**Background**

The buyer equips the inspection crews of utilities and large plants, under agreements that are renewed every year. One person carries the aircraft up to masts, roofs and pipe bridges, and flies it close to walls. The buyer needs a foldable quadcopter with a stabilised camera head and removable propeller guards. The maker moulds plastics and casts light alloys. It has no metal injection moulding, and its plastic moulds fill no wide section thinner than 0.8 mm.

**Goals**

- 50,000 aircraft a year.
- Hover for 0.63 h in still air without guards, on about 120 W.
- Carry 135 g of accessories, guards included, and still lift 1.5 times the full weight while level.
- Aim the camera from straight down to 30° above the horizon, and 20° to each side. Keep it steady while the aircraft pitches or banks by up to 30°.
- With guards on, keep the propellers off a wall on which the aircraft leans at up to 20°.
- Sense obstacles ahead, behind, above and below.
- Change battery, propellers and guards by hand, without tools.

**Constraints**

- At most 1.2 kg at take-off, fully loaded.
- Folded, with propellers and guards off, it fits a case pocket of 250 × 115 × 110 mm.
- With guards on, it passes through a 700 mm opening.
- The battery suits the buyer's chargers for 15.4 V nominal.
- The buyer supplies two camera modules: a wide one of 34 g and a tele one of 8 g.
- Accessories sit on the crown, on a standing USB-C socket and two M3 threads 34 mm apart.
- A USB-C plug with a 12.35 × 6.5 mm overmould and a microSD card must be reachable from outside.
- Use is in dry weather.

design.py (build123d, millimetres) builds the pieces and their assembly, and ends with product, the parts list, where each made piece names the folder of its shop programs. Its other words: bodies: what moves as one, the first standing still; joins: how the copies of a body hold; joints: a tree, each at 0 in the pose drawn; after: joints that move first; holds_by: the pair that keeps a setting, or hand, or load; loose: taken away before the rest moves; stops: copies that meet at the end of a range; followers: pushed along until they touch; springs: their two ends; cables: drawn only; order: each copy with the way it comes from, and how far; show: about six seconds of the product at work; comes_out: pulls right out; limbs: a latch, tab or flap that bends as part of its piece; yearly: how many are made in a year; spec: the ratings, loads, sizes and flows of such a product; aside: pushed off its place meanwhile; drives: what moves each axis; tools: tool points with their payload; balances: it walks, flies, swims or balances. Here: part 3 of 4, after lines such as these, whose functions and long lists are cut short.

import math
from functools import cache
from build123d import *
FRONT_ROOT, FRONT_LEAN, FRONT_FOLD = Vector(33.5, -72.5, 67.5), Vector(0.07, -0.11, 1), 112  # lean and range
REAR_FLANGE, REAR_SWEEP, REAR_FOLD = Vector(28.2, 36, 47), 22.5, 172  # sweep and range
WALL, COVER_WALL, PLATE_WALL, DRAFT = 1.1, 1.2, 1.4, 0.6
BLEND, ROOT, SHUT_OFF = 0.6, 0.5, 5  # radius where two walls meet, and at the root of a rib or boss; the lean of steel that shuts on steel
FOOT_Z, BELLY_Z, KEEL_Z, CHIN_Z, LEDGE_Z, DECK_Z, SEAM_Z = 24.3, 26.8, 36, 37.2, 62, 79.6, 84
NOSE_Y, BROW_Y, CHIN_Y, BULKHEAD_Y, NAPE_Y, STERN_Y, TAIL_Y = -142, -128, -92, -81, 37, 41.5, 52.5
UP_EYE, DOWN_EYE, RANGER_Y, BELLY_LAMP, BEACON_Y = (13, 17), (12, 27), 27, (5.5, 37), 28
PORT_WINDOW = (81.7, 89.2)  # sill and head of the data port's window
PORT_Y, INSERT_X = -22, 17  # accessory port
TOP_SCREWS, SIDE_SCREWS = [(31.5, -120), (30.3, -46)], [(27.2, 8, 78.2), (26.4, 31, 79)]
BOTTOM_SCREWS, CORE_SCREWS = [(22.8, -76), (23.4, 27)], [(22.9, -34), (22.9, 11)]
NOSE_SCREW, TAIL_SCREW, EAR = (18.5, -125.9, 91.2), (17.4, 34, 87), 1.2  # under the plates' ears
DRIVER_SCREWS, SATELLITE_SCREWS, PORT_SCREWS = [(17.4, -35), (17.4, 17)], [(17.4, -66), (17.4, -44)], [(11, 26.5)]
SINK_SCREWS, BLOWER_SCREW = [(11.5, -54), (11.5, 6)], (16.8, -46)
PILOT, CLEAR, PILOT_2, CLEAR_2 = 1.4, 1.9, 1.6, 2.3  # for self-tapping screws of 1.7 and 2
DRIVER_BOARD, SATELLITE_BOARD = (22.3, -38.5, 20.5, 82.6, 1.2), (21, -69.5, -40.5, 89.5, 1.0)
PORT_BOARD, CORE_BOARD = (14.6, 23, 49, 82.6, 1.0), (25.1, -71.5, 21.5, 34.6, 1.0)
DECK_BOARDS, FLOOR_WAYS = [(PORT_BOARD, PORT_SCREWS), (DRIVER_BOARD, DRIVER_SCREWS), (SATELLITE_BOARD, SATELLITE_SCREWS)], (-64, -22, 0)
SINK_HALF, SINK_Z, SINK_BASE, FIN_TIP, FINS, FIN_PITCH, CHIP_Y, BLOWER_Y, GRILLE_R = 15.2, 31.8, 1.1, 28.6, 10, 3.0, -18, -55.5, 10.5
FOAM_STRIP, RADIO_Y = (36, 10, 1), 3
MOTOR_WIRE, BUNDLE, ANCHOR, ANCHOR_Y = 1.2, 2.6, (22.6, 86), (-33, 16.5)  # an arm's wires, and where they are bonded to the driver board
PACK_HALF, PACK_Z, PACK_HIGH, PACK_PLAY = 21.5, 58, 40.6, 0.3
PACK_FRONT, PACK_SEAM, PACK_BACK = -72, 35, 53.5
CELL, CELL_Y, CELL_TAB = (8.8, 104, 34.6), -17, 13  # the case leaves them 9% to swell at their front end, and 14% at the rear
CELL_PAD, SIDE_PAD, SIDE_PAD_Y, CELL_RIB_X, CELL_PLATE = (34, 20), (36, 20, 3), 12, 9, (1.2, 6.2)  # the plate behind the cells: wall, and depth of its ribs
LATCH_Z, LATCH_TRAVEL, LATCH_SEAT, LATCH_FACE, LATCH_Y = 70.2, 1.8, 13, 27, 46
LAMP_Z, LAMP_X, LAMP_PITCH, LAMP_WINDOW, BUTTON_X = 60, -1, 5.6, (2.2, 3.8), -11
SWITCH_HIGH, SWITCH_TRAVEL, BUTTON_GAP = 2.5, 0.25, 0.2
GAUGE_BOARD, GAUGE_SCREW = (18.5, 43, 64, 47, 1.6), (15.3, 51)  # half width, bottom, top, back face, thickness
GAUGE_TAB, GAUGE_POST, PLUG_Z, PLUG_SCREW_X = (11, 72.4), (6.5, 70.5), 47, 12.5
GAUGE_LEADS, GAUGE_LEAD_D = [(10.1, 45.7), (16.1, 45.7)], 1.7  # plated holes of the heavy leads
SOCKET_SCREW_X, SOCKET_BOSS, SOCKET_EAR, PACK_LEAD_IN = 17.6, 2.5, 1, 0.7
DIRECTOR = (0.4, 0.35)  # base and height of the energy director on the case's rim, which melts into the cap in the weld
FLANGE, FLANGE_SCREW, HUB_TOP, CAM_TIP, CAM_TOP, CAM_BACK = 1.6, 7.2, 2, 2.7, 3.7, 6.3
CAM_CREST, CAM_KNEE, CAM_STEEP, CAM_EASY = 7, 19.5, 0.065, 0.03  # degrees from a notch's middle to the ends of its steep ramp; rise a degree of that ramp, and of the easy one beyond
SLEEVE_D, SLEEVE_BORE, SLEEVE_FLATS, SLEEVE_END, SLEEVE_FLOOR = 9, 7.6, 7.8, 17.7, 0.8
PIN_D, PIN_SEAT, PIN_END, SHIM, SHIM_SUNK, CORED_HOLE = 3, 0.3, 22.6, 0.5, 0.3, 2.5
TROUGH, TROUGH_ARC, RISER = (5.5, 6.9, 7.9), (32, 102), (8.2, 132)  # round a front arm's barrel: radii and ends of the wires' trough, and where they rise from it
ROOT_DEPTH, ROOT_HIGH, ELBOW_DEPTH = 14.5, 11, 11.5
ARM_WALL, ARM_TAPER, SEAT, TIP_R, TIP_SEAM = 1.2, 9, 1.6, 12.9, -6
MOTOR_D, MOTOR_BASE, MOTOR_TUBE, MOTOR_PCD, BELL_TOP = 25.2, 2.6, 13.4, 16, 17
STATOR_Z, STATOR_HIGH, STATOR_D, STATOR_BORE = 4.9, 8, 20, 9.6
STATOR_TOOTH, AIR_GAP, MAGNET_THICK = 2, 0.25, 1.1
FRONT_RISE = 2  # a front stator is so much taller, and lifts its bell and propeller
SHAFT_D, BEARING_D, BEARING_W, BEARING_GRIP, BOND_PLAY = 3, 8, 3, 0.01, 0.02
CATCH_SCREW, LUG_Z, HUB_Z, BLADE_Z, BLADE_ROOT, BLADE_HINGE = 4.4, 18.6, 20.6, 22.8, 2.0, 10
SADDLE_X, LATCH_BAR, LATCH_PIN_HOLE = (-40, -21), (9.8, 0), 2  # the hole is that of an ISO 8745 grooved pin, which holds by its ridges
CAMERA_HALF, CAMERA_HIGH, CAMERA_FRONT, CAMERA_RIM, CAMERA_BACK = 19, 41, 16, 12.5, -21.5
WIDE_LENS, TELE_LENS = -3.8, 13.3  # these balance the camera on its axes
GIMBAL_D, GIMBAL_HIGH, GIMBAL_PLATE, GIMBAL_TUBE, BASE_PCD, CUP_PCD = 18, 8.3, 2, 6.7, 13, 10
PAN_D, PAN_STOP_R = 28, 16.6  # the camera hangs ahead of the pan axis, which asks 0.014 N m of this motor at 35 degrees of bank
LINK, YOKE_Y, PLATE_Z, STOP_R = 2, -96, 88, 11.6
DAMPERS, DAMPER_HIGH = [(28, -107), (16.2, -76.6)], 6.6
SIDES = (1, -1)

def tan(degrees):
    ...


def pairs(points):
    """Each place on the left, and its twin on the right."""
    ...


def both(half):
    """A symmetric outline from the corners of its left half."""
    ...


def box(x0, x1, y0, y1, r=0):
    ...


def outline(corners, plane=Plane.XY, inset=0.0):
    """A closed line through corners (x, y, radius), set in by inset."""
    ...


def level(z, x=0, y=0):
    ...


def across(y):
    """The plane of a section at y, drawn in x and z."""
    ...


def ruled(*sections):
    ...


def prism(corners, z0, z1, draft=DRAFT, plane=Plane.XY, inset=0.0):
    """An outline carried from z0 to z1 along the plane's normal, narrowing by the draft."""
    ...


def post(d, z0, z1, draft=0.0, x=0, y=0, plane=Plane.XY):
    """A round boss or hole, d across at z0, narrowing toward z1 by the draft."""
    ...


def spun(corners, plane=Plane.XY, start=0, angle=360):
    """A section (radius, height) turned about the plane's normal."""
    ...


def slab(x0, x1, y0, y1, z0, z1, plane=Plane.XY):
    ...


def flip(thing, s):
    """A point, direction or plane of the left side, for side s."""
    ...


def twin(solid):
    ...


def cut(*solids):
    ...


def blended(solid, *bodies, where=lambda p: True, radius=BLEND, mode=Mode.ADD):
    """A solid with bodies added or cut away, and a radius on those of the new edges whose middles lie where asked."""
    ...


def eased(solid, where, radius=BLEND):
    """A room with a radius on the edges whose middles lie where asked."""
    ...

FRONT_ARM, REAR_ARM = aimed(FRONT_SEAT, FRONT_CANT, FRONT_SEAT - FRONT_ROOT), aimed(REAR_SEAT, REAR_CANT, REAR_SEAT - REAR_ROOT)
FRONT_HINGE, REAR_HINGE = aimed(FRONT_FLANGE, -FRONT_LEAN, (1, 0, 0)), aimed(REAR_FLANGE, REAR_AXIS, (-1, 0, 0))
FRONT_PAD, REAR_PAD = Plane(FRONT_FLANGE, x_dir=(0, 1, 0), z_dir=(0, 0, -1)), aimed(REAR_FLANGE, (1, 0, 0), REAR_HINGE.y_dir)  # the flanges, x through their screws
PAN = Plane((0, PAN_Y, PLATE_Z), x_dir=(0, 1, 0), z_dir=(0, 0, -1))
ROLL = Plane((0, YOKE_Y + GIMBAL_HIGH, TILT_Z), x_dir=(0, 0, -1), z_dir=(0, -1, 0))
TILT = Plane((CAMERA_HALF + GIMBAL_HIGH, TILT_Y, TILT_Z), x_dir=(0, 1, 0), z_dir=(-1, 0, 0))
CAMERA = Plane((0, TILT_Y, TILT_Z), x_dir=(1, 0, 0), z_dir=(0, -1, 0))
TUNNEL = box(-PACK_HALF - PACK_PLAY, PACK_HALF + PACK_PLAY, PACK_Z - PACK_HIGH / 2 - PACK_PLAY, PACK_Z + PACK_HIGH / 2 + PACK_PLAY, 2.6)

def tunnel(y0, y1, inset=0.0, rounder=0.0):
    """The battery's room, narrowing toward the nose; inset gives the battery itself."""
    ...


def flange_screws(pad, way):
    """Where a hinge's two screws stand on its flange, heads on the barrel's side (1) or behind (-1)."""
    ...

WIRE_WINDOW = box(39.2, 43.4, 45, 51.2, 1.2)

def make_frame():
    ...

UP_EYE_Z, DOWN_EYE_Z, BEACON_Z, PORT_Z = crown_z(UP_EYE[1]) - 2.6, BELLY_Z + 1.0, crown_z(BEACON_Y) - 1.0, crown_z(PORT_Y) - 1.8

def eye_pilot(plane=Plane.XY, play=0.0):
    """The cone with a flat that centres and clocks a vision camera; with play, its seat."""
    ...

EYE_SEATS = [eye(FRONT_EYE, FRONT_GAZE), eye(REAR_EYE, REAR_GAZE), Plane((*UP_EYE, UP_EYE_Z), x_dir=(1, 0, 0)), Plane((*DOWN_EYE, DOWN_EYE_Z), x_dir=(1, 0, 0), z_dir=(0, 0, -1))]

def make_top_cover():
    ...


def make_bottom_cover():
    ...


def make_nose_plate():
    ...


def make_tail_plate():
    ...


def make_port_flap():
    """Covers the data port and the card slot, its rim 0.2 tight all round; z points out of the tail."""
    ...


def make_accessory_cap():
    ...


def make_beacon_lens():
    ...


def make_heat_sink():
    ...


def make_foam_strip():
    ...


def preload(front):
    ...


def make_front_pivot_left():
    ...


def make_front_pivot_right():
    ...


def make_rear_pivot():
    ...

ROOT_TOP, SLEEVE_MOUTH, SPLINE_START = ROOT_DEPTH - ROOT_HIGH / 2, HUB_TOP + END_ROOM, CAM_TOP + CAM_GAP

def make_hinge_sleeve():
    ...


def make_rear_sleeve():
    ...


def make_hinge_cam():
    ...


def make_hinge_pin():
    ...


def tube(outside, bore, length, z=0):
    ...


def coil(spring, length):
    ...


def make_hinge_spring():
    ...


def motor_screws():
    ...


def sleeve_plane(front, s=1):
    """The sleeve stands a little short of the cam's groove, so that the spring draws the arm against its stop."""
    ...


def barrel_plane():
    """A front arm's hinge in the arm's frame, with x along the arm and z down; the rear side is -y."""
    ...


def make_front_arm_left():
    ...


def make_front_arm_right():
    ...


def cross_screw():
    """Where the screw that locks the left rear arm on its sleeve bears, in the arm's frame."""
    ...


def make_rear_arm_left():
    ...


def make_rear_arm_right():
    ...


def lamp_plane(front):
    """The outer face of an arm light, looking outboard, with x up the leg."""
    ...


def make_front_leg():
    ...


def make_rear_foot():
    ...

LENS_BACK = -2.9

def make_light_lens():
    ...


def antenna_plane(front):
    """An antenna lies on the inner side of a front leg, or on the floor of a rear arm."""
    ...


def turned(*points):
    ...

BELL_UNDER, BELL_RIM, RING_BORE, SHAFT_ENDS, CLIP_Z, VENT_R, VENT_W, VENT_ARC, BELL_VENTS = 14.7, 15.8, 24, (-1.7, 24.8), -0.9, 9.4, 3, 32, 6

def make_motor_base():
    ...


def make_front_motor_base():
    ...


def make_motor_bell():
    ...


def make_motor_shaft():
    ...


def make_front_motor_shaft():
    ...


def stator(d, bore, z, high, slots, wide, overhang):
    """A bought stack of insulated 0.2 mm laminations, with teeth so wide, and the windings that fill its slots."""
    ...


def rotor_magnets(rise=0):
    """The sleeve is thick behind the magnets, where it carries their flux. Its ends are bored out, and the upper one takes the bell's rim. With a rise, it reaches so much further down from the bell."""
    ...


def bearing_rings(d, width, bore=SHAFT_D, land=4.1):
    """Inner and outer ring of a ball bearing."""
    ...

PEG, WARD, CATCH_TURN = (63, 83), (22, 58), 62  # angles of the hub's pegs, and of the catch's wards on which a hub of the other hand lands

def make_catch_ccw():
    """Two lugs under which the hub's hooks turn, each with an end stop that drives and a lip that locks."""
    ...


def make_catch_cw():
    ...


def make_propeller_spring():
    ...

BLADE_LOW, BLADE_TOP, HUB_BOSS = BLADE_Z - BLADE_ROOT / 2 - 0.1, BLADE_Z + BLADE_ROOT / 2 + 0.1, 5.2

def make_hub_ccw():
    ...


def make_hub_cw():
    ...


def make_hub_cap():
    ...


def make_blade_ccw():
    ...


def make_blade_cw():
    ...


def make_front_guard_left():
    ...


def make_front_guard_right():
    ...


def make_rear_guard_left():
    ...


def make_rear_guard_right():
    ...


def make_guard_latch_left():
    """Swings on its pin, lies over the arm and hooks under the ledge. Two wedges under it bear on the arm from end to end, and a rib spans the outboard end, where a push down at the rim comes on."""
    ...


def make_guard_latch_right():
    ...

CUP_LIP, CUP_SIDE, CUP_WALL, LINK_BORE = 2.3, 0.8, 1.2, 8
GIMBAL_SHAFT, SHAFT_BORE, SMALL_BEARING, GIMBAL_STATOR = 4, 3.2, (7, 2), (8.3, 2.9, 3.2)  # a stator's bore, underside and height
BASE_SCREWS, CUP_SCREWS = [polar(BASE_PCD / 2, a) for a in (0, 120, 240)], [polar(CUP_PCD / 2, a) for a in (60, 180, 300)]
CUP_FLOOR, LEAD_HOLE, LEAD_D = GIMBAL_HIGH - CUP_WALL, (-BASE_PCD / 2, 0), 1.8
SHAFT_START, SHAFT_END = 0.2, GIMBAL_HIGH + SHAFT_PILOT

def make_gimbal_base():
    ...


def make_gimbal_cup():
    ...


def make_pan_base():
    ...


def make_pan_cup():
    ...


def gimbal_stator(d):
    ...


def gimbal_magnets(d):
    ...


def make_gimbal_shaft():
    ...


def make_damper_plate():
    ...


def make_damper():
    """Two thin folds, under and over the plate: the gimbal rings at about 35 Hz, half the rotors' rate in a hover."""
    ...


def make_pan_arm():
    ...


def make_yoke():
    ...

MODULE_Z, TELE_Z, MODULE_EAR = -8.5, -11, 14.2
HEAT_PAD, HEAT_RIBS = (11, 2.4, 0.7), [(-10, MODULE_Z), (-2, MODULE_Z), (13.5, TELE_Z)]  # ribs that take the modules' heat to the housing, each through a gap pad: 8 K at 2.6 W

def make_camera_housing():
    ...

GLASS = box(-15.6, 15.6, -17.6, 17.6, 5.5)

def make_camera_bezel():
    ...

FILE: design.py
def make_camera_glass():
    with BuildPart() as glass:
        add(prism(GLASS, CAMERA_FRONT - 0.8, CAMERA_FRONT - 0.1, 0))
    return glass.part


def make_wide_camera():
    with BuildPart() as module:
        add([prism(box(-12, 12, WIDE_LENS - 11.5, WIDE_LENS + 11.5, 3), MODULE_Z, 0, 0), post(22, 0, CAMERA_FRONT - 2.2, 0, 0, WIDE_LENS)])
        add(prism(box(-MODULE_EAR - 1.8, MODULE_EAR + 1.8, WIDE_LENS - 2, WIDE_LENS + 2, 1.8), MODULE_Z, MODULE_Z + 1, 0))
        cut(*twin(post(1.8, MODULE_Z - 1, MODULE_Z + 2, 0, MODULE_EAR, WIDE_LENS)), spun([(0, CAMERA_FRONT - 4), (3, CAMERA_FRONT - 4, 14), (9.5, CAMERA_FRONT - 2), (0, CAMERA_FRONT - 2)], level(0, 0, WIDE_LENS)))
    return module.part


def make_tele_camera():
    with BuildPart() as module:
        add([prism(box(-5.5, 5.5, WIDE_LENS + 11.5, TELE_LENS + 4.5, 1.5), TELE_Z, 4, 0), post(8.8, 4, CAMERA_FRONT - 2.2, 0, 0, TELE_LENS)])
        cut(post(7, CAMERA_FRONT - 2.8, CAMERA_FRONT, 0, 0, TELE_LENS))
    return module.part


# ---- Battery

PACK_WALL, CASE_WALL, LATCH_SPRING, CAP_TONGUES = 1.0, 1.2, (4, 0.45, 8, 17), (44, 53, 62)
LATCH_INSIDE = PACK_HALF - PACK_WALL - 0.36
CELL_FRONT, CELL_BACK = CELL_Y - CELL[1] / 2, CELL_Y + CELL[1] / 2
PAD_THICK = CELL_FRONT - PACK_FRONT - CASE_WALL
PLATE_FACE, PLATE_HALF = CELL_BACK + PAD_THICK, CELL[2] / 2 + 0.1


def energy_director():
    """A sharp ridge all round the case's rim, but beside the latches."""
    (base, high), middle = DIRECTOR, PACK_PLAY + CASE_WALL / 2 + (TAIL_Y - PACK_SEAM) * tan(0.55) + 0.05
    flank = lambda s: ruled(outline(TUNNEL, across(PACK_SEAM), middle + s * base / 2), outline(TUNNEL, across(PACK_SEAM + high), middle + s * 0.02))
    return flank(-1) - flank(1) - slab(-30, 30, PACK_SEAM - 1, PACK_SEAM + 1, LATCH_Z - 6, LATCH_Z + 6)


def make_battery_case():
    with BuildPart() as case:
        add(tunnel(PACK_FRONT, PACK_SEAM, PACK_PLAY))
        chamfer(case.faces().sort_by(Axis.Y)[0].edges(), PACK_LEAD_IN)
        cut(eased(tunnel(PACK_FRONT + CASE_WALL, PACK_SEAM + 1, PACK_PLAY + CASE_WALL, 0.9), lambda p: p.Y < CELL_FRONT))
        add(energy_director())
        # window and bosses of the socket
        add(twin(post(3.7, -PACK_FRONT, -PACK_FRONT + SOCKET_BOSS, 1, SOCKET_SCREW_X, PLUG_Z, Plane.XZ)))
        cut(slab(-10.05, 10.05, PACK_FRONT - 1, PACK_FRONT + 2, PLUG_Z - 4.05, PLUG_Z + 4.05), *twin(post(PILOT, -PACK_FRONT - 2, -PACK_FRONT + 3, 0, SOCKET_SCREW_X, PLUG_Z, Plane.XZ)))
    return case.part


def cap_form(inset=0.0):
    shrink = PACK_PLAY + (TAIL_Y - PACK_SEAM) * tan(0.55)
    half, high = PACK_HALF + PACK_PLAY - shrink, PACK_HIGH / 2 + PACK_PLAY - shrink
    section = box(-half, half, PACK_Z - high + 0.25, PACK_Z + high, 2.2)  # its gate clears the floor of the bay
    return ruled(outline(section, across(PACK_SEAM - inset), inset), outline(section, across(PACK_BACK - 1.2 - 0.4 * inset), inset + 0.18), outline(section, across(PACK_BACK - inset), 1.2 + 0.6 * inset))


def lamps():
    return [(LAMP_X + k * LAMP_PITCH, LAMP_Z) for k in range(4)]


def lamp_windows():
    """Four upright slots with round ends."""
    wide, high = LAMP_WINDOW
    return [box(x - wide / 2, x + wide / 2, z - high / 2, z + high / 2, wide / 2 - 0.1) for x, z in lamps()]


BUTTON, CAP_INSIDE = box(BUTTON_X - 5.2, BUTTON_X + 5.2, LAMP_Z - 4.4, LAMP_Z + 3.6, 1.8), PACK_BACK - PACK_WALL
GAUGE_FACE = GAUGE_BOARD[3] + GAUGE_BOARD[4]


def latch_slots(reach=23):
    return twin(prism(box(19.4, reach, LATCH_Z - 4.65, LATCH_Z + 4.65), -LATCH_Y - 4.2, -PACK_SEAM + 1, -DRAFT, Plane.XZ))

def cap_ribs():
    """On the left, ribs that back the cell plate and run on into the case, as tongues do at the side, to locate the cap for the weld."""
    rear = -CAP_INSIDE - 0.3
    step = lambda s, inner, end: prism(box(CELL_RIB_X - 0.7, CELL_RIB_X + 0.7, *sorted((PACK_Z + s * inner, PACK_Z + s * (PACK_HIGH / 2 + 1))), 0.3), rear, -end, 0.55, Plane.XZ)
    ribs = [step(s, 15.2, PLATE_FACE + CELL_PLATE[1]) + step(s, PLATE_HALF + 0.05, PACK_SEAM - 2) for s in SIDES]
    return ribs + [prism(box(PACK_HALF - 2.7, PACK_HALF + 1, z - 0.7, z + 0.7), rear, -PACK_SEAM + 2.5, 0.55, Plane.XZ) for z in CAP_TONGUES]


def cap_bosses():
    """On the left, a channel that seats a latch's spring and guides the latch, and two posts for the board."""
    rear, seat, stop = -CAP_INSIDE - 0.3, LATCH_SEAT + 0.06, LATCH_INSIDE - 1 - LATCH_TRAVEL
    channel = both([(3.9, seat - 1.25, ROOT + 0.7), (3.9, stop, 0.3), (2.7, stop, 0.3), (2.7, seat, ROOT + 0.1)])
    posts = [post(d, rear, -GAUGE_FACE, DRAFT, *place, Plane.XZ) for d, place in ((3.7, GAUGE_SCREW), (1.6, GAUGE_POST))]
    return [prism([(x, LATCH_Z + z, r) for z, x, r in channel], rear, -LATCH_Y + 3, 0.55, Plane.XZ), *posts]


def battery_cap_blank():
    """The cap as moulded, with a flat rim."""
    room = eased(cap_form(PACK_WALL), lambda p: p.Y > PACK_BACK - 2) & slab(0, 30, 0, 60, 30, 90)
    room = blended(room, *cap_ribs(), *cap_bosses(), where=lambda p: p.Y > PACK_SEAM, radius=ROOT, mode=Mode.SUBTRACT)
    with BuildPart() as cap:
        add(cap_form())
        cut(room + room.mirror(Plane.YZ))
        add([end for rib in cap_ribs() for end in twin(rib & tunnel(PACK_SEAM - 3, PACK_SEAM + 1, PACK_PLAY + CASE_WALL + 0.05))])
        cut(*twin(post(PILOT, -GAUGE_FACE + 1, -GAUGE_FACE - 4.1, 0, *GAUGE_SCREW, Plane.XZ)))
        cut(*latch_slots())
        cut(prism(BUTTON, -PACK_BACK - 1, -PACK_BACK + 2, 0, Plane.XZ, -0.2), *(prism(window, -PACK_BACK - 1, -PACK_BACK + 2, 0, Plane.XZ, -0.1) for window in lamp_windows()))
    return cap.part


def make_battery_cap():
    """The cap as welded: the case's energy director has sunk into its rim."""
    with BuildPart() as cap:
        add(battery_cap_blank())
        cut(energy_director())
    return cap.part


def make_battery_latch():
    """Drawn about its spring, z outboard and x rearward."""
    inside, front = LATCH_INSIDE, PACK_SEAM + 0.2 - LATCH_Y
    with BuildPart() as latch:
        add([prism(box(front, 4.8, -5.5, 5.5, 0.6), inside, inside - 1, 0), prism(box(front, 4, -4.5, 4.5), inside, inside + 1, 0), prism(box(-4, 4, -4.5, 4.5, 1.2), inside + 1, LATCH_FACE - 0.3, 1)])
        add([prism(box(-2.6, 4.8, *sorted((s * 4.05, s * 5.3))), inside - 1, inside - 6) for s in SIDES])  # run along the cap's ribs
        catch = STERN_Y - 1.55 - LATCH_Y
        add(prism([(front + 0.2, inside + 0.9), (catch, inside + 0.9), (catch, inside + 2.9), (catch - 0.8, inside + 2.9)], -4, 4, 0, Plane.XZ))
        add([slab(x - 0.5, x + 0.5, -3.4, 3.4, LATCH_FACE - 0.4, LATCH_FACE) for x in (-2.2, 0, 2.2)])
        cut(post(LATCH_SPRING[0] + 0.7, inside - 1.1, LATCH_FACE - 1.5, 1))
    return latch.part


def make_latch_spring():
    return coil(LATCH_SPRING, LATCH_FACE - 1.5 - LATCH_SEAT)


def make_power_button():
    with BuildPart() as button:
        add([prism(BUTTON, -CAP_INSIDE, -PACK_BACK - 0.2, 2, Plane.XZ), prism(BUTTON, -CAP_INSIDE, -CAP_INSIDE + 0.9, 0, Plane.XZ, -0.9), post(2, -CAP_INSIDE + 0.9, -GAUGE_FACE - SWITCH_HIGH - BUTTON_GAP, 0, BUTTON_X, LAMP_Z - 0.4, Plane.XZ)])
    return button.part


def make_light_pipe():
    with BuildPart() as pipe:
        add(prism(box(LAMP_X - 2, lamps()[-1][0] + 2, LAMP_Z - 2.8, LAMP_Z + 2.8, 1), -CAP_INSIDE, -CAP_INSIDE + 1.1, 0, Plane.XZ))
        add([prism(window, -CAP_INSIDE, -PACK_BACK, 3, Plane.XZ) for window in lamp_windows()])
        add([post(2.2, -CAP_INSIDE + 1.1, -GAUGE_FACE - 1.3, 2, x, z, Plane.XZ) for x, z in lamps()])
    return pipe.part


def make_cell_pad():
    with BuildPart() as pad:
        with BuildSketch():
            Rectangle(*CELL_PAD)
        extrude(amount=PAD_THICK)
    return pad.part


def make_side_pad():
    """Centres the cells in the case, and gives as they swell."""
    with BuildPart() as pad:
        with BuildSketch():
            Rectangle(*SIDE_PAD[:2])
        extrude(amount=SIDE_PAD[2])
    return pad.part


def make_cell_plate():
    """Backs the pad behind the cells, between their tabs; its two ribs bear on the cap's."""
    wall, deep = CELL_PLATE
    with BuildPart() as plate:
        add(prism(box(-CELL_PAD[0] / 2, CELL_PAD[0] / 2, -CELL_PAD[1] / 2, CELL_PAD[1] / 2, 1.5), 0, wall))
        with Locations((CELL_RIB_X, 0), (-CELL_RIB_X, 0)):
            add(prism(box(-0.75, 0.75, -PLATE_HALF, PLATE_HALF, 0.3), 0, deep))
    return plate.part


# ---- Boards

def board(corners, thick, holes=()):
    with BuildPart() as part:
        with BuildSketch():
            add(Face(outline(corners)))
            if holes:
                with Locations(*holes):
                    Circle(CLEAR / 2, mode=Mode.SUBTRACT)
        extrude(amount=thick)
    return part.part


def board_outline(size):
    return box(-size[0], size[0], size[1], size[2], 1.5)


LIGHT_BOARD = box(-5, 5, -2.4, 2.4, 0.6)


def make_driver_board():
    return board(board_outline(DRIVER_BOARD), DRIVER_BOARD[4], pairs(DRIVER_SCREWS))


def make_satellite_board():
    return board(board_outline(SATELLITE_BOARD), SATELLITE_BOARD[4], pairs(SATELLITE_SCREWS))


def make_port_board():
    return board(board_outline(PORT_BOARD), PORT_BOARD[4], pairs(PORT_SCREWS))


def core_outline():
    """Notched under the frame's cable ways."""
    (half, front, back), floor = CORE_BOARD[:3], 21.9
    notch = lambda x, y: [(x, y - 4, 0.6), (floor, y - 4, 1), (floor, y + 4, 1), (x, y + 4, 0.6)]
    return both([(half - 0.8, front, 1.5), *notch(half - 0.8, FLOOR_WAYS[0]), (half - 0.8, -50), (half, -36), *notch(half, FLOOR_WAYS[1]), *notch(half, FLOOR_WAYS[2]), (half, back, 1.5)])


def make_core_board():
    return board(core_outline(), CORE_BOARD[4], pairs(CORE_SCREWS + SINK_SCREWS))


def gauge_outline():
    """With a tab between the latches."""
    (half, low, high), (tab, top) = GAUGE_BOARD[:3], GAUGE_TAB
    return both([(half, low, 1.5), (half, high, 1.5), (tab, high, 1), (tab, top, 1.5)])


def make_gauge_board():
    with BuildPart() as part:
        add(board(gauge_outline(), GAUGE_BOARD[4], pairs([GAUGE_SCREW])))
        cut(*(post(GAUGE_LEAD_D, -1, 3, 0, *p) for p in pairs(GAUGE_LEADS)))
    return part.part


def make_light_board():
    return board(LIGHT_BOARD, 0.8)


# ---- Bought parts

def recessed(body, top, across_wings):
    """A screw with its cross recess."""
    wing = [(-across_wings / 2, top + 0.1), (-0.25, top - 0.7), (0.25, top - 0.7), (across_wings / 2, top + 0.1)]
    with BuildPart() as screw:
        add(body)
        cut(*(prism(wing, -0.2, 0.2, 0, plane) for plane in (Plane.XZ, Plane.YZ)))
    return screw.part


@cache
def tapping_screw(d, length):
    head, high = 0.95 * d, 0.83 * d
    return recessed(turned((0, -length), (0.1 * d, -length), (d / 2, 0.8 * d - length), (d / 2, 0), (head, 0), (head, 0.58 * high), (0.68 * head, high), (0, high)), high, d)


@cache
def pan_screw(d, length):
    """ISO 7045."""
    high = 0.8 * d
    return recessed(turned((0, -length), (0.38 * d, -length), (d / 2, 0.12 * d - length), (d / 2, 0), (d, 0), (d, 0.45 * high), (0.6 * d, high), (0, high)), high, d)


def countersunk_screw(length):
    """ISO 7046, M1.6."""
    return recessed(turned((0, -length), (0.6, -length), (0.8, 0.2 - length), (0.8, -1), (1.5, -0.3), (1.5, 0), (0, 0)), 0, 1.6)


def rivet(grip):
    return turned((0, 1.2), (0.4, 1.2), (1.2, 0.8), (1.75, 0), (1, 0), (1, -grip), (1.75, -grip), (1.2, -grip - 0.8), (0.4, -grip - 1.2), (0, -grip - 1.2))


def e_clip():
    """DIN 6799, for a groove of 2.3."""
    with BuildPart() as clip:
        add(tube(6, 2.3, 0.6))
        cut(prism([(0, -0.97), (4, -1.3), (4, 1.3), (0, 0.97)], -1, 1, 0))
    return clip.part


def strain_relief():
    """A bead of silicone round an arm's motor wires and the driver board's edge; z runs along the wires."""
    (x, z), (half, _, _, under, thick) = ANCHOR, DRIVER_BOARD
    with BuildPart() as bead:
        add([post(4.2, -1.8, 1.8), prism(box(half - 1.3 - x, 1.2, under - 0.9 - z, -1, 0.6), -1.8, 1.8, 0)])
        cut(post(BUNDLE, -2, 2), slab(-5, half - x, under - z, under + thick - z, -2, 2))
    return bead.part


def trough_bead():
    """Silicone over the wires in a front arm's trough."""
    (inner, outer, _), (first, last) = TROUGH, TROUGH_ARC
    with BuildPart() as bead:
        add(spun(box(inner - 0.05, outer + 0.05, 0, 0.6), start=(first - last) / 2 + 15, angle=last - first - 30))
    return bead.part


def window_bead():
    """Silicone round a rear arm's wires, where they pass the flank; y and z are those of the window."""
    with BuildPart() as bead:
        add(prism(WIRE_WINDOW, -0.8, 0.8, 0, Plane.YZ, 0.04))
        cut(prism(box(41.2, 42.8, 46.1, 50.1, 0.7), -1, 1, 0, Plane.YZ))
    return bead.part


def vision_camera():
    with BuildPart() as camera:
        add([spun([(0, -5), (3.25, -5), (3.25, 0), (5.3, 0), (5.1, 0.8), (3.9, 0.8), (2.6, 2.2, 3), (0, 2.2)], start=180), eye_pilot()])
    return camera.part


def rangefinder():
    with BuildPart() as sensor:
        add([prism(box(-4, 4, -5.5, 5.5, 0.5), 0, 3, 0), prism(box(-3, 3, -4, 4, 1), 0, -COVER_WALL, 0)])
        cut(*(post(2.6, -2, -0.7, 0, 0, 2 * s) for s in SIDES))
    return sensor.part


def belly_lamp():
    return turned((0, -COVER_WALL), (2.5, -COVER_WALL), (2.5, 0), (3.2, 0), (3.2, 2.5), (0, 2.5))


def beacon_lamp():
    return turned((0, -2), (2.98, -2), (2.98, -0.8), (1.6, -0.8), (1.2, 0.5), (0, 0.5))


def accessory_socket():
    """USB-C, standing, with its mouth at z = 0."""
    with BuildPart() as socket_:
        add([prism(box(-4.5, 4.5, -1.65, 1.65, 1.5), 0, -6.5, 0), prism(box(-7, 7, -3, 3, 1), -1.2, -2, 0)])
        cut(prism(box(-4.17, 4.17, -1.28, 1.28, 1.2), 1, -5.5, 0))
        add(slab(-3.3, 3.3, -0.35, 0.35, -6, -2.2))
    return socket_.part


def data_socket():
    """USB-C, lying, with its mouth at z = 0."""
    with BuildPart() as socket_:
        add(prism(box(-4.47, 4.47, -1.6, 1.6, 1.5), 0, -7.3, 0))
        cut(prism(box(-4.17, 4.17, -1.28, 1.28, 1.2), 1, -6.3, 0))
        add(slab(-3.3, 3.3, -0.35, 0.35, -6.8, -1))
    return socket_.part


def card_socket():
    """For a microSD card, which goes in from +y and stands out by 1."""
    with BuildPart() as socket_:
        add(block(14, 15, 1.9))
        cut(slab(-5.6, 5.6, -6.5, 8, 0.5, 1.6))
    return socket_.part


def blower():
    """Draws air in from below and blows it rearward; z = 0 lies on the heat sink."""
    x, y = BLOWER_SCREW[0], BLOWER_SCREW[1] - BLOWER_Y
    with BuildPart() as fan:
        add([prism([(-15, -15, 11), (15, -15, 11), (15, 15), (-15, 15)], 0, -3, 0), prism(box(-x - 1.8, x + 1.8, y - 1.8, y + 1.8, 1.7), 0, -0.8, 0)])
        cut(post(19, -0.4, -4), slab(-14.2, 14.2, 0, 16, -2.6, -0.4), *twin(post(1.8, 1, -2, 0, x, y)))
        add(post(10, -0.2, -2.8))
        with PolarLocations(0, 15):
            add(prism([(4.5, -0.15), (9, 1.3), (9, 1.6), (4.5, 0.15)], -0.6, -2.5, 0))
    return fan.part


BLADES_X = [(k - 3.5) * 2.2 for k in range(8)]
DATA_X, MINUS_X, PLUS_X = (sum(xs) / len(xs) for xs in (BLADES_X[:2], BLADES_X[2:5], BLADES_X[5:]))  # plug and socket alike: two blades for the data pair, three for each pole
PLUG_BACK, PLUG_FACE, PLUG_HALF, SOCKET_FACE = BULKHEAD_Y + 1.7, PACK_FRONT - 4, 15.2, PACK_FRONT - SOCKET_BOSS - SOCKET_EAR


def battery_plug():
    with BuildPart() as plug:
        add([slab(-PLUG_HALF, PLUG_HALF, PLUG_BACK, PLUG_FACE, -4, 4), *(slab(x - 0.3, x + 0.3, PLUG_FACE, PLUG_FACE + 4.5, -2, 2) for x in BLADES_X)])
        cut(*twin(post(1.6, -PLUG_BACK + 1, -PLUG_FACE - 1, 0, PLUG_SCREW_X, 0, Plane.XZ)))
    return plug.part


def battery_socket():
    """Its body bears on the outside of the battery's front wall, which takes the push of mating; two screws take the pull."""
    reach = SOCKET_SCREW_X + 1.9
    with BuildPart() as socket_:
        add([slab(-PLUG_HALF, PLUG_HALF, SOCKET_FACE, PACK_FRONT, -5.5, 5.5), slab(-10, 10, PACK_FRONT, PACK_FRONT + CASE_WALL, -4, 4)])
        add(prism(box(-reach, reach, -2, 2, 1.8), -SOCKET_FACE, -SOCKET_FACE - SOCKET_EAR, 0, Plane.XZ))
        cut(*(slab(x - 0.33, x + 0.33, PLUG_FACE, PLUG_FACE + 4.8, -2.3, 2.3) for x in BLADES_X), *twin(post(CLEAR, -PLUG_FACE, -PACK_FRONT, 0, SOCKET_SCREW_X, 0, Plane.XZ)))
    return socket_.part


def block(x, y, z, r=0.5):
    """A plain bought part that stands on z = 0."""
    with BuildPart() as part:
        with BuildSketch():
            RectangleRounded(x, y, r)
        extrude(amount=z)
    return part.part


def switch_body():
    with BuildPart() as body:
        add(block(4.2, 3.2, 1.8))
        cut(post(2.3, 1.45 - SWITCH_TRAVEL, 2))
    return body.part


def pouch_cell():
    with BuildPart() as cell:
        add(prism(box(-CELL[0] / 2, CELL[0] / 2, -CELL[2] / 2, CELL[2] / 2, 1.5), -CELL[1] / 2, CELL[1] / 2, 0, Plane.XZ))
    return cell.part


def patch_antenna():
    with BuildPart() as patch:
        add([block(25, 25, 3.9, 2), block(19, 19, 4)])
    return patch.part


# ---- Places. Copies count front left, front right, rear left, rear right; and pan, roll, tilt, idle.

CORNERS = [(front, s) for front in (True, False) for s in SIDES]
ARMS = [flip(FRONT_ARM if front else REAR_ARM, s) for front, s in CORNERS]
HINGES = [flip(FRONT_HINGE if front else REAR_HINGE, s) for front, s in CORNERS]
SLEEVES = [Plane(sleeve_plane(front, s).location * Rot(0, 0, 90 - 90 * s)) for front, s in CORNERS]
BARREL, WINDOW_BEAD_X = Plane(FRONT_ARM.location * barrel_plane().location), 25.6
SPIN, PROP_ANGLE = (-1, 1, 1, -1), 90  # 1 is anticlockwise from above
GIMBALS = [PAN, ROLL, TILT, flip(TILT, -1)]
IMU_Y, MOUNT = -57, (3, 3, 7)  # on its gel mounts the inertial module rings at 40 Hz, half the rotors' rate in a hover
THERMISTOR = level(PACK_Z + CELL[2] / 2, -CELL[0] / 2, CELL_BACK - 14)
FLAP = Plane((0, TAIL_Y + 0.3, sum(PORT_WINDOW) / 2), x_dir=(-1, 0, 0), z_dir=(0, 1, 0))
USB_PLACE = Plane((7.5, PORT_BOARD[2] + 0.3, sum(PORT_BOARD[3:]) + 1.6), x_dir=(-1, 0, 0), z_dir=(0, 1, 0))
CARD_PLACE = level(sum(PORT_BOARD[3:]), -6.2, PORT_BOARD[2] - 7.5)
LATCHES = [Plane((0, LATCH_Y, LATCH_Z), x_dir=(0, 1, 0), z_dir=(s, 0, 0)) for s in SIDES]
UP, DOWN, AHEAD, ASTERN = Vector(0, 0, 1), Vector(0, 0, -1), Vector(0, -1, 0), Vector(0, 1, 0)


def on(plane, x=0, y=0, z=0, turn=0, over=False):
    """A place on a plane, turned about its normal, or turned over."""
    return Plane(plane.location * Location((x, y, z), (180 * over, 0, 0)) * Rot(0, 0, turn))


def facing(way, *points):
    """Places on the left and their twins on the right."""
    return [flip(Plane(p, z_dir=way), s) for p in points for s in SIDES]


def at(places, piece):
    return [p.location * piece for p in places]


ROTORS = [on(arm, z=FRONT_RISE * front, turn=PROP_ANGLE * s) for arm, (front, s) in zip(ARMS, CORNERS)]
BLADES = [on(on(rotor, turn=a), BLADE_HINGE, 0, BLADE_Z) for rotor in ROTORS for a in (0, 180)]
LAMPS = [Plane(arm.location * lamp_plane(front).location) for arm, (front, _) in zip(ARMS, CORNERS)]
ANTENNAS = [Plane(arm.location * antenna_plane(front).location) for arm, (front, _) in zip(ARMS, CORNERS)]
GUARD_LATCHES = [on(arm, sum(SADDLE_X) / 2) for arm in ARMS]
SWITCH = on(across(GAUGE_FACE), BUTTON_X, LAMP_Z - 0.4, over=True)
EYES = [flip(seat, s) for seat in EYE_SEATS for s in SIDES]
SCREWS = {
    "Hinge screw": [flip(p, s) for pad, way in ((FRONT_PAD, -1), (REAR_PAD, 1)) for s in SIDES for p in flange_screws(pad, way)],
    "Cross screw, thread lock": [flip(Plane(REAR_ARM.location * cross_screw().location), s) for s in SIDES],
    "Motor screw, thread lock": [on(arm, *p, -SEAT, over=True) for arm in ARMS for p in motor_screws()],
    "Catch screw, thread lock": [on(rotor, s * CATCH_SCREW, 0, BELL_TOP + 1.1) for rotor in ROTORS for s in SIDES],
    "Cup screw, thread lock": [on(on(motor, z=CUP_FLOOR, over=True), *p) for motor in GIMBALS for p in CUP_SCREWS],
    "Base screw, thread lock": [on(on(motor, z=-thick, over=True), *p) for motor, thick in zip(GIMBALS[1:], (LINK, LINK - 0.2, LINK - 0.2)) for p in BASE_SCREWS],
    "Pan screw, thread lock": [on(PAN, *p, -1, over=True) for p in BASE_SCREWS],
    "Camera screw": [on(CAMERA, s * MODULE_EAR, WIDE_LENS, MODULE_Z + 1) for s in SIDES],
    "Damper screw": facing(UP, *((*p, PLATE_Z - 3 + DAMPER_HIGH + 0.3) for p in DAMPERS)),
    "Board screw": facing(UP, *((*p, size[3] + size[4]) for size, places in DECK_BOARDS for p in places)),
    "Core screw": facing(DOWN, *((*p, CORE_BOARD[3]) for p in CORE_SCREWS)),
    "Sink screw, thread lock": facing(UP, *((*p, CORE_BOARD[3] + CORE_BOARD[4]) for p in SINK_SCREWS)),
    "Blower screw": facing(DOWN, (*BLOWER_SCREW, SINK_Z - 0.8)),
    "Plug screw": facing(AHEAD, (PLUG_SCREW_X, BULKHEAD_Y + 0.3, PLUG_Z)),
    "Plate screw": facing(UP, *((x, y, z + EAR) for x, y, z in (NOSE_SCREW, TAIL_SCREW))),
    "Cover screw": facing(DOWN, *((*p, KEEL_Z - 1.6) for p in BOTTOM_SCREWS), (*TOP_SCREWS[0], SEAM_Z - 1.6), (*TOP_SCREWS[1], 78.6)),
    "Side screw": facing((1, 0, 0), *SIDE_SCREWS),
    "Socket screw": facing(AHEAD, (SOCKET_SCREW_X, SOCKET_FACE, PLUG_Z)),
    "Gauge screw": facing(AHEAD, (GAUGE_SCREW[0], GAUGE_BOARD[3], GAUGE_SCREW[1])),
}

if __name__ == "__main__":
    here = Location()
    motor_rings, gimbal_rings = bearing_rings(BEARING_D, BEARING_W), bearing_rings(*SMALL_BEARING, GIMBAL_SHAFT, 4.8)
    motor_bearings = [on(plane, z=z) for arm, rotor in zip(ARMS, ROTORS) for plane, z in ((arm, 0), (rotor, MOTOR_TUBE - BEARING_W))]
    gimbal_bearings = [on(motor, z=z) for motor in GIMBALS for z in (GIMBAL_TUBE - 2, 1.2)][:-1]  # the idler has only one
    lens = make_light_lens()
    assembly = Compound(children=[
        here * make_frame(),  # Frame-1
        here * make_top_cover(),  # Top cover-1
        here * make_bottom_cover(),  # Bottom cover-1
        here * make_nose_plate(),  # Nose plate-1
        here * make_tail_plate(),  # Tail plate-1
        FLAP.location * make_port_flap(),  # Port flap-1
        Location((0, PORT_Y, PORT_Z)) * make_accessory_cap(),  # Accessory cap-1
        Location((0, PORT_Y, PORT_Z)) * accessory_socket(),  # Accessory socket-1
        *at(facing(UP, (INSERT_X, PORT_Y, PORT_Z - 0.2)), tube(4, 3, 4, -4)),  # Insert
        Location((0, BEACON_Y, BEACON_Z)) * make_beacon_lens(),  # Beacon lens-1
        Location((0, BEACON_Y, BEACON_Z)) * beacon_lamp(),  # Beacon lamp-1
        *at(EYES, vision_camera()),  # Vision camera
        Location((0, RANGER_Y, BELLY_Z + COVER_WALL)) * rangefinder(),  # Rangefinder-1
        *at(facing(UP, (*BELLY_LAMP, BELLY_Z + COVER_WALL)), belly_lamp()),  # Belly lamp
        Location((0, 0, DRIVER_BOARD[3])) * make_driver_board(),  # Driver board-1
        *at([Plane((s * ANCHOR[0], y, ANCHOR[1]), x_dir=(s, 0, 0), z_dir=(0, -s, 0)) for y in ANCHOR_Y for s in SIDES], strain_relief()),  # Strain relief
        Location((0, 0, PORT_BOARD[3])) * make_port_board(),  # Port board-1
        USB_PLACE.location * data_socket(),  # Data socket-1
        CARD_PLACE.location * card_socket(),  # Card socket-1
        Location((0, 0, SATELLITE_BOARD[3])) * make_satellite_board(),  # Satellite board-1
        Location((0, sum(SATELLITE_BOARD[1:3]) / 2, sum(SATELLITE_BOARD[3:]))) * patch_antenna(),  # Patch antenna-1
        *at(facing(UP, *((MOUNT[2], IMU_Y + s * MOUNT[2], DECK_Z) for s in SIDES)), turned((0, 0), (MOUNT[0] / 2, 0), (MOUNT[0] / 2, MOUNT[1]), (0, MOUNT[1]))),  # Sensor mount
        Location((0, IMU_Y, DECK_Z + MOUNT[1])) * block(20, 20, 3.5, 1.5),  # Inertial module-1
        Location((0, 0, CORE_BOARD[3])) * make_core_board(),  # Core board-1
        Location((0, CHIP_Y, CORE_BOARD[3] - 1.2)) * block(15, 15, 1.2),  # Processor-1
        here * make_heat_sink(),  # Heat sink-1
        Location((0, CHIP_Y, SINK_Z + SINK_BASE)) * block(15, 15, 0.7),  # Thermal pad-1
        Location((0, RADIO_Y, SINK_Z + SINK_BASE)) * block(7, 7, 1),  # Radio pad-1
        Location((0, BLOWER_Y, SINK_Z)) * blower(),  # Blower-1
        *at([level(BELLY_Z + COVER_WALL, 0, BLOWER_Y + 21), on(across(CELL_FRONT), 0, PLUG_Z)], make_foam_strip()),  # Foam strip
        Location((0, 0, PLUG_Z)) * battery_plug(),  # Battery plug-1
        # arms and hinges
        ARMS[0].location * make_front_arm_left(),  # Front left arm-1
        ARMS[1].location * make_front_arm_right(),  # Front right arm-1
        ARMS[2].location * make_rear_arm_left(),  # Rear left arm-1
        ARMS[3].location * make_rear_arm_right(),  # Rear right arm-1
        *at([on(flip(BARREL, s), z=ROOT_TOP + 0.25, turn=-s * sum(TROUGH_ARC) / 2) for s in SIDES], trough_bead()),  # Trough bead
        *at([level(0, s * WINDOW_BEAD_X) for s in SIDES], window_bead()),  # Window bead
        *at(ARMS[:2], make_front_leg()),  # Front leg
        *at(ARMS[2:], make_rear_foot()),  # Rear foot
        *at(LAMPS[:2], lens),  # Front lens
        *at(LAMPS[2:], lens),  # Rear lens
        *at([on(lamp, z=LENS_BACK - 0.8) for lamp in LAMPS], make_light_board()),  # Light board
        *at(ANTENNAS, block(22, 2.6, 0.6)),  # Antenna
        HINGES[0].location * make_front_pivot_left(),  # Front left pivot-1
        HINGES[1].location * make_front_pivot_right(),  # Front right pivot-1
        *at(HINGES[2:], make_rear_pivot()),  # Rear pivot
        *at(HINGES, make_hinge_pin()),  # Hinge pin
        *at(SLEEVES, make_hinge_cam()),  # Hinge cam
        *at([on(p, z=CAM_BACK) for p in SLEEVES], make_hinge_spring()),  # Hinge spring
        *at(SLEEVES[:2], make_hinge_sleeve()),  # Hinge sleeve
        *at(SLEEVES[2:], make_rear_sleeve()),  # Rear sleeve
        *at([on(p, z=SLEEVE_END) for p in HINGES] + [on(p, z=ROOT_TOP + ROOT_HIGH) for p in HINGES[:2]], tube(7, 3.2, SHIM)),  # Hinge shim
        *at([on(p, z=SLEEVE_END + SHIM) for p in HINGES] + [on(p, z=CLIP_Z) for p in ARMS], e_clip()),  # Clip
        # motors, propellers and guards
        *at(ARMS[:2], make_front_motor_base()),  # Front motor base
        *at(ARMS[2:], make_motor_base()),  # Rear motor base
        *at(ARMS[:2], stator(STATOR_D, STATOR_BORE, STATOR_Z, STATOR_HIGH + FRONT_RISE, 12, STATOR_TOOTH, 1.5)),  # Front motor stator
        *at(ARMS[2:], stator(STATOR_D, STATOR_BORE, STATOR_Z, STATOR_HIGH, 12, STATOR_TOOTH, 1.5)),  # Rear motor stator
        *at(motor_bearings, motor_rings[0]),  # Motor bearing inner ring
        *at(motor_bearings, motor_rings[1]),  # Motor bearing outer ring
        *at(ROTORS[:2], make_front_motor_shaft()),  # Front motor shaft
        *at(ROTORS[2:], make_motor_shaft()),  # Rear motor shaft
        *at(ROTORS, make_motor_bell()),  # Motor bell
        *at(ROTORS[:2], rotor_magnets(FRONT_RISE)),  # Front motor magnet ring
        *at(ROTORS[2:], rotor_magnets()),  # Rear motor magnet ring
        *at(ARMS, tube(4.9, 3.1, 0.3, -0.3)),  # Preload washer
        *at(ROTORS[1:3], make_catch_ccw()),  # Anticlockwise catch
        *at(ROTORS[::3], make_catch_cw()),  # Clockwise catch
        *at([on(p, z=BELL_TOP) for p in ROTORS], make_propeller_spring()),  # Propeller spring
        *at(ROTORS[1:3], make_hub_ccw()),  # Anticlockwise hub
        *at(ROTORS[::3], make_hub_cw()),  # Clockwise hub
        *at(ROTORS, make_hub_cap()),  # Hub cap
        *at(BLADES[2:6], make_blade_ccw()),  # Anticlockwise blade
        *at(BLADES[:2] + BLADES[6:], make_blade_cw()),  # Clockwise blade
        *at([on(p, z=BLADE_TOP + 1 - BLADE_Z) for p in BLADES], rivet(BLADE_TOP + 1 - HUB_Z)),  # Rivet
        ARMS[0].location * make_front_guard_left(),  # Front left guard-1
        ARMS[1].location * make_front_guard_right(),  # Front right guard-1
        ARMS[2].location * make_rear_guard_left(),  # Rear left guard-1
        ARMS[3].location * make_rear_guard_right(),  # Rear right guard-1
        *at(GUARD_LATCHES[::2], make_guard_latch_left()),  # Left guard latch
        *at(GUARD_LATCHES[1::2], make_guard_latch_right()),  # Right guard latch
        *at([Plane(p.from_local_coords((-9, s * LATCH_BAR[0], LATCH_BAR[1])), z_dir=p.x_dir) for p, (_, s) in zip(GUARD_LATCHES, CORNERS)], turned((0, 0), (0.8, 0), (1, 0.3), (1, 17.7), (0.8, 18), (0, 18))),  # Latch pin
        # gimbal
        Location((0, 0, PLATE_Z)) * make_damper_plate(),  # Damper plate-1
        *at(facing(UP, *((*p, PLATE_Z - 3) for p in DAMPERS)), make_damper()),  # Damper
        *at([on(p, z=-0.3) for p in SCREWS["Damper screw"]], tube(5, 2.2, 0.3)),  # Damper washer
        PAN.location * make_pan_base(),  # Pan base-1
        PAN.location * make_pan_cup(),  # Pan cup-1
        PAN.location * gimbal_stator(PAN_D),  # Pan stator-1
        PAN.location * gimbal_magnets(PAN_D),  # Pan magnet ring-1
        *at(GIMBALS[1:], make_gimbal_base()),  # Gimbal base
        *at(GIMBALS[1:], make_gimbal_cup()),  # Gimbal cup
        *at(GIMBALS[1:3], gimbal_stator(GIMBAL_D)),  # Gimbal stator

        *at(GIMBALS[1:3], gimbal_magnets(GIMBAL_D)),  # Gimbal magnet ring
        *at(GIMBALS, make_gimbal_shaft()),  # Gimbal shaft
        *at(gimbal_bearings, gimbal_rings[0]),  # Gimbal bearing inner ring
        *at(gimbal_bearings, gimbal_rings[1]),  # Gimbal bearing outer ring
        *at(GIMBALS[:3], tube(5, GIMBAL_SHAFT + 0.05, 0.4, GIMBAL_TUBE)),  # Gimbal shim
        *at(GIMBALS[:3], tube(5.2, GIMBAL_SHAFT + 0.02, 1, SHAFT_START)),  # Sensor magnet
        *at([on(motor, z=-1.3) for motor in GIMBALS[:3]], tube(LINK_BORE - 0.06, SHAFT_BORE + 0.4, 1)),  # Angle sensor
        here * make_pan_arm(),  # Pan arm-1
        CAMERA.location * make_yoke(),  # Yoke-1
        CAMERA.location * make_camera_housing(),  # Camera housing-1
        CAMERA.location * make_camera_bezel(),  # Camera bezel-1
        CAMERA.location * make_camera_glass(),  # Camera glass-1
        CAMERA.location * make_wide_camera(),  # Wide camera-1
        CAMERA.location * make_tele_camera(),  # Tele camera-1
        *at([on(CAMERA, 0, y, z - HEAT_PAD[2]) for y, z in HEAT_RIBS], block(*HEAT_PAD)),  # Camera pad
        # battery
        here * make_battery_case(),  # Battery case-1
        here * make_battery_cap(),  # Battery cap-1
        *at([level(PACK_Z, (k - 1.5) * CELL[0], CELL_Y) for k in range(4)], pouch_cell()),  # Cell
        *at([on(across(CELL_FRONT), 0, PACK_Z + 6), on(across(PLATE_FACE), 0, PACK_Z)], make_cell_pad()),  # Cell pad
        *at([Plane((s * 2 * CELL[0], SIDE_PAD_Y, PACK_Z), x_dir=(0, 1, 0), z_dir=(s, 0, 0)) for s in SIDES], make_side_pad()),  # Side pad
        on(across(PLATE_FACE), 0, PACK_Z, over=True).location * make_cell_plate(),  # Cell plate-1
        THERMISTOR.location * block(3.6, 12, 0.6),  # Cell thermistor-1
        Location((0, 0, PLUG_Z)) * battery_socket(),  # Battery socket-1
        across(GAUGE_FACE).location * make_gauge_board(),  # Gauge board-1
        SWITCH.location * switch_body(),  # Power switch-1
        SWITCH.location * turned((0, 1.45), (1.1, 1.45), (1.1, SWITCH_HIGH), (0, SWITCH_HIGH)),  # Switch plunger-1
        here * make_power_button(),  # Power button-1
        here * make_light_pipe(),  # Light pipe-1
        *at(LATCHES, make_battery_latch()),  # Battery latch
        *at([on(p, z=LATCH_SEAT) for p in LATCHES], make_latch_spring()),  # Latch spring
        # screws
        *at(SCREWS["Hinge screw"], tapping_screw(2, 6)),  # Hinge screw
        *at(SCREWS["Cross screw, thread lock"], pan_screw(2, 4)),  # Cross screw, thread lock
        *at(SCREWS["Motor screw, thread lock"], pan_screw(2, 4)),  # Motor screw, thread lock
        *at(SCREWS["Catch screw, thread lock"], pan_screw(1.6, 3)),  # Catch screw, thread lock
        *at(SCREWS["Cup screw, thread lock"], countersunk_screw(3)),  # Cup screw, thread lock
        *at(SCREWS["Base screw, thread lock"], countersunk_screw(4)),  # Base screw, thread lock
        *at(SCREWS["Pan screw, thread lock"], pan_screw(1.6, 3)),  # Pan screw, thread lock
        *at(SCREWS["Camera screw"], pan_screw(1.6, 4)),  # Camera screw
        *at(SCREWS["Damper screw"], tapping_screw(1.7, 5)),  # Damper screw
        *at(SCREWS["Board screw"], tapping_screw(1.7, 5)),  # Board screw
        *at(SCREWS["Core screw"], tapping_screw(1.7, 6)),  # Core screw
        *at(SCREWS["Sink screw, thread lock"], pan_screw(1.6, 3)),  # Sink screw, thread lock
        *at(SCREWS["Blower screw"], pan_screw(1.6, 3)),  # Blower screw
        *at(SCREWS["Plug screw"], pan_screw(1.6, 4)),  # Plug screw
        *at(SCREWS["Plate screw"], tapping_screw(1.7, 5)),  # Plate screw
        *at(SCREWS["Cover screw"], tapping_screw(1.7, 6)),  # Cover screw
        *at(SCREWS["Side screw"], tapping_screw(1.7, 5)),  # Side screw
        *at(SCREWS["Gauge screw"], tapping_screw(1.7, 5)),  # Gauge screw
        *at(SCREWS["Socket screw"], tapping_screw(1.7, 4)),  # Socket screw
    ])


# ---- The product

def xyz(v):
    return [round(c, 4) for c in Vector(v)]


def along(plane, x=0, y=0, z=0):
    return xyz(plane.from_local_coords((x, y, z)))


def copies(name, k, each=1):
    """The copies of a piece that belong to the k-th of several like units."""
    return [f"{name}-{(k - 1) * each + i + 1}" for i in range(each)]


def put(names, way, travel=15):
    return {"put": [names] if isinstance(names, str) else names, "from": xyz(way), "travel": travel}


def led(name, *moves):
    """A piece that comes by several straight moves, given from its place outward."""
    return {"put": [name], "path": [xyz(m) for m in moves]}


def poured(*names):
    return {"put": list(names), "in_place": "poured"}


def group(name, first, *steps):
    return {"group": name, "steps": [{"put": [first]}, *steps]}


def screw_in(name, first=1, last=None):
    """Screws that all go in the same way."""
    return put([f"{name}-{k}" for k in range(first, (last or len(SCREWS[name])) + 1)], SCREWS[name][first - 1].z_dir, 10)


def bearing(unit, k):
    return [f"{unit} bearing inner ring-{k}", f"{unit} bearing outer ring-{k}"]


def bared(name):
    """An arm ready to fold: guard off, blades laid together."""
    way = 90 if "left" in name else -90
    return {f"{name} hook": HOOK_BEND, f"{name} latch": 110, f"{name} guard": GUARD_DROP, f"{name} blade 1": way, f"{name} blade 2": -way}


def corner(k):
    """Bodies, joins, joints and steps of one arm with its hinge, motor, propeller and guard. The arm is welded shut, and is changed whole with its motor."""
    (front, s), arm, hinge, sleeve, rotor = CORNERS[k - 1], ARMS[k - 1], HINGES[k - 1], SLEEVES[k - 1], ROTORS[k - 1]
    end, side, hand = "Front" if front else "Rear", "left" if s > 0 else "right", "Anticlockwise" if SPIN[k - 1] > 0 else "Clockwise"
    name, j, h, up = f"{end.lower()} {side}", (k - 1) % 2 + 1, (k + 1) // 2, arm.z_dir
    upper, lower, lens, guard_ = f"{end} {side} arm-1", f"{end} {'leg' if front else 'foot'}-{j}", f"{end} lens-{j}", f"{end} {side} guard-1"
    pivot_, sleeve_ = (f"Front {side} pivot-1", f"Hinge sleeve-{j}") if front else (f"Rear pivot-{j}", f"Rear sleeve-{j}")
    catch, hub, blades, latch = f"{hand} catch-{h}", f"{hand} hub-{h}", copies(f"{hand} blade", h, 2), f"{side.title()} guard latch-{h}"
    inner, outer = (copies(f"Motor bearing {r} ring", k, 2) for r in ("inner", "outer"))
    base, stator_, shaft, ring_ = (f"{end} motor {n}-{j}" for n in ("base", "stator", "shaft", "magnet ring"))
    bell, washer, spring, cap, board_, antenna, pin, cam, cam_spring, shim = (f"{n}-{k}" for n in (
        "Motor bell", "Preload washer", "Propeller spring", "Hub cap", "Light board", "Antenna",
        "Hinge pin", "Hinge cam", "Hinge spring", "Hinge shim"))
    thrust_shim, cartridge = f"Hinge shim-{k + 4}", [*(put(p, hinge.z_dir, 25) for p in (cam, cam_spring, sleeve_, shim)), put(f"Clip-{k}", hinge.x_dir)]
    bead = f"{'Trough' if front else 'Window'} bead-{j}"
    fold, lamp, flat, bar = -s * (FRONT_FOLD if front else REAR_FOLD), LAMPS[k - 1], ANTENNAS[k - 1], GUARD_LATCHES[k - 1]
    stowed = {**bared(name), **({f"{name} rotor": 20 * s, **bared(f"rear {side}"), f"rear {side} fold": -s * REAR_FOLD} if front else {})}
    return {
        "bodies": {f"{name} arm": [upper, lower, lens, board_, antenna, sleeve_, cam_spring, base, stator_, *outer, *copies("Motor screw, thread lock", k, 3), *([thrust_shim, bead] if front else [f"Cross screw, thread lock-{j}"])],
                   f"{name} cam": [cam], f"{name} guard": [guard_, f"Latch pin-{k}"], f"{name} latch": [latch],
                   f"{name} rotor": [bell, shaft, ring_, washer, f"Clip-{k + 4}", *inner, catch, *copies("Catch screw, thread lock", k, 2), spring, hub, cap, *copies("Rivet", k, 2)],
                   **{f"{name} blade {i + 1}": [blade] for i, blade in enumerate(blades)}},
        "joins": [[lower, upper, "weld"], [lens, lower, "glue"], [board_, lens, "glue"], [antenna, lower, "glue"], [stator_, base, "glue"], [ring_, bell, "glue"], [shaft, bell, "press"],
                  [f"Latch pin-{k}", guard_, "press"], [spring, catch, "press"], [pin, pivot_, "press"], *[[thrust_shim, upper, "glue"]] * front, [bead, upper if front else "Frame-1", "glue"],
                  [outer[0], base, "press"], [inner[1], shaft, "press"], [outer[1], base, "glue"],  # each bearing is pressed by one ring only; the upper one slides into the base with retaining compound
                  [hub, catch, "snap"]],  # a bayonet: pushed down and turned, it springs up behind a lip, and nothing bends
        "joints": [{"name": f"{name} rotor", "type": "hinge", "on": f"{name} arm", "moves": f"{name} rotor", "at": xyz(arm.origin), "axis": xyz(up)},
                   {"name": f"{name} fold", "type": "hinge", "on": "frame", "moves": f"{name} arm", "at": xyz(hinge.origin), "axis": xyz(hinge.z_dir), "range": sorted((0, fold)),
                    "holds_by": [cam, pivot_], "lifted": True, "after": stowed},
                   {"name": f"{name} cam", "type": "slide", "on": f"{name} arm", "moves": f"{name} cam", "at": along(hinge, z=CAM_BACK), "axis": xyz(hinge.z_dir), "range": [-round(preload(front) * CAM_STEEP, 2), round(CAM_TOP - CAM_TIP + 0.1, 2)]},
                   {"name": f"{name} guard", "type": "slide", "on": f"{name} arm", "moves": f"{name} guard", "at": xyz(arm.origin), "axis": xyz(-up), "range": [0, GUARD_DROP],
                    "comes_out": True, "lifted": True, "holds_by": [latch, upper], "after": {f"{name} hook": HOOK_BEND, f"{name} latch": 110}},
                   {"name": f"{name} latch", "type": "hinge", "on": f"{name} guard", "moves": f"{name} latch", "at": along(bar, 0, s * LATCH_BAR[0], LATCH_BAR[1]), "axis": xyz(bar.x_dir * -s), "range": [0, LATCH_OPEN],
                    "holds_by": "hand", "after": {f"{name} hook": HOOK_BEND}},
                   *({"name": f"{name} blade {i + 1}", "type": "hinge", "on": f"{name} rotor", "moves": f"{name} blade {i + 1}", "at": xyz(BLADES[2 * k - 2 + i].origin), "axis": xyz(up),
                      "range": sorted(a * SPIN[k - 1] for a in BLADE_SWING), "holds_by": "load"} for i in (0, 1))],
        "stops": [{"joint": f"{name} fold", "at": a, "between": [upper, "Frame-1"] if front else [sleeve_, pivot_]} for a in (0, fold)]
                 + [{"joint": f"{name} latch", "at": LATCH_OPEN, "between": [latch, guard_]}],
        "limbs": [{"name": f"{name} hook", "of": latch, "box": [[-9, min(-12 * s, -7.2 * s), -12], [9, max(-12 * s, -7.2 * s), 3]], "at": along(bar, 0, -9.2 * s, 3), "axis": xyz(bar.x_dir * -s), "range": [0, HOOK_BEND]}],
        "followers": [{"joint": f"{name} cam", "between": [cam, pivot_], "toward": -1}],
        "springs": [{"copy": cam_spring, "from": [f"{name} cam", along(hinge, z=CAM_BACK)], "to": [f"{name} arm", along(hinge, z=SLEEVE_END - SLEEVE_FLOOR)]}],
        "drives": [{"joint": f"{name} rotor", "by": [stator_, ring_], "rated": 0.0625 if front else 0.05, "peak": 0.12, "speed": 45000}],
        "arm": [group(f"{name} bell", bell, put(shaft, up, 30), put(bearing("Motor", 2 * k), -up, 20), put(ring_, -up)),
                group(f"{name} motor", base, put(bearing("Motor", 2 * k - 1), -up), put(stator_, up), put(f"@{name} bell", up, 25), put(washer, -up),
                      put(f"Clip-{k + 4}", -arm.x_dir), put(catch, up), screw_in("Catch screw, thread lock", 2 * k - 1, 2 * k), put(spring, up)),
                group(f"{name} leg", lower, put(lens, lamp.z_dir), led(board_, lamp.z_dir * -1.1, lamp.x_dir * 30), led(antenna, flat.z_dir * 0.5, flat.x_dir * -50) if front else put(antenna, flat.z_dir)),
                group(f"{name} arm", upper, put(f"@{name} motor", up), screw_in("Motor screw, thread lock", 3 * k - 2, 3 * k), put(f"@{name} leg", -up), *[put(thrust_shim, hinge.z_dir), poured(bead)] * front),
                group(f"{name} hinge", pivot_, put(pin, -hinge.z_dir, 25), *cartridge * front),
                *([put(f"@{name} arm", hinge.x_dir, 25), put(f"@{name} hinge", -hinge.z_dir, 30), screw_in("Hinge screw", 2 * k - 1, 2 * k)] if front else
                  [put(f"@{name} hinge", (s, 0, 0)), screw_in("Hinge screw", 2 * k - 1, 2 * k), *cartridge, put(f"@{name} arm", hinge.z_dir, 25), screw_in("Cross screw, thread lock", j, j), poured(bead)])],
        "fit": [group(f"{name} propeller", hub, put(blades, up), put(cap, up), put(copies("Rivet", k, 2), up)),
                {**put(f"@{name} propeller", up), "turn": {"at": xyz(arm.origin), "axis": xyz(up), "angle": CATCH_TURN * SPIN[k - 1]}},
                put(guard_, -up, 50), put(latch, up), put(f"Latch pin-{k}", -arm.x_dir, 20)],
    }
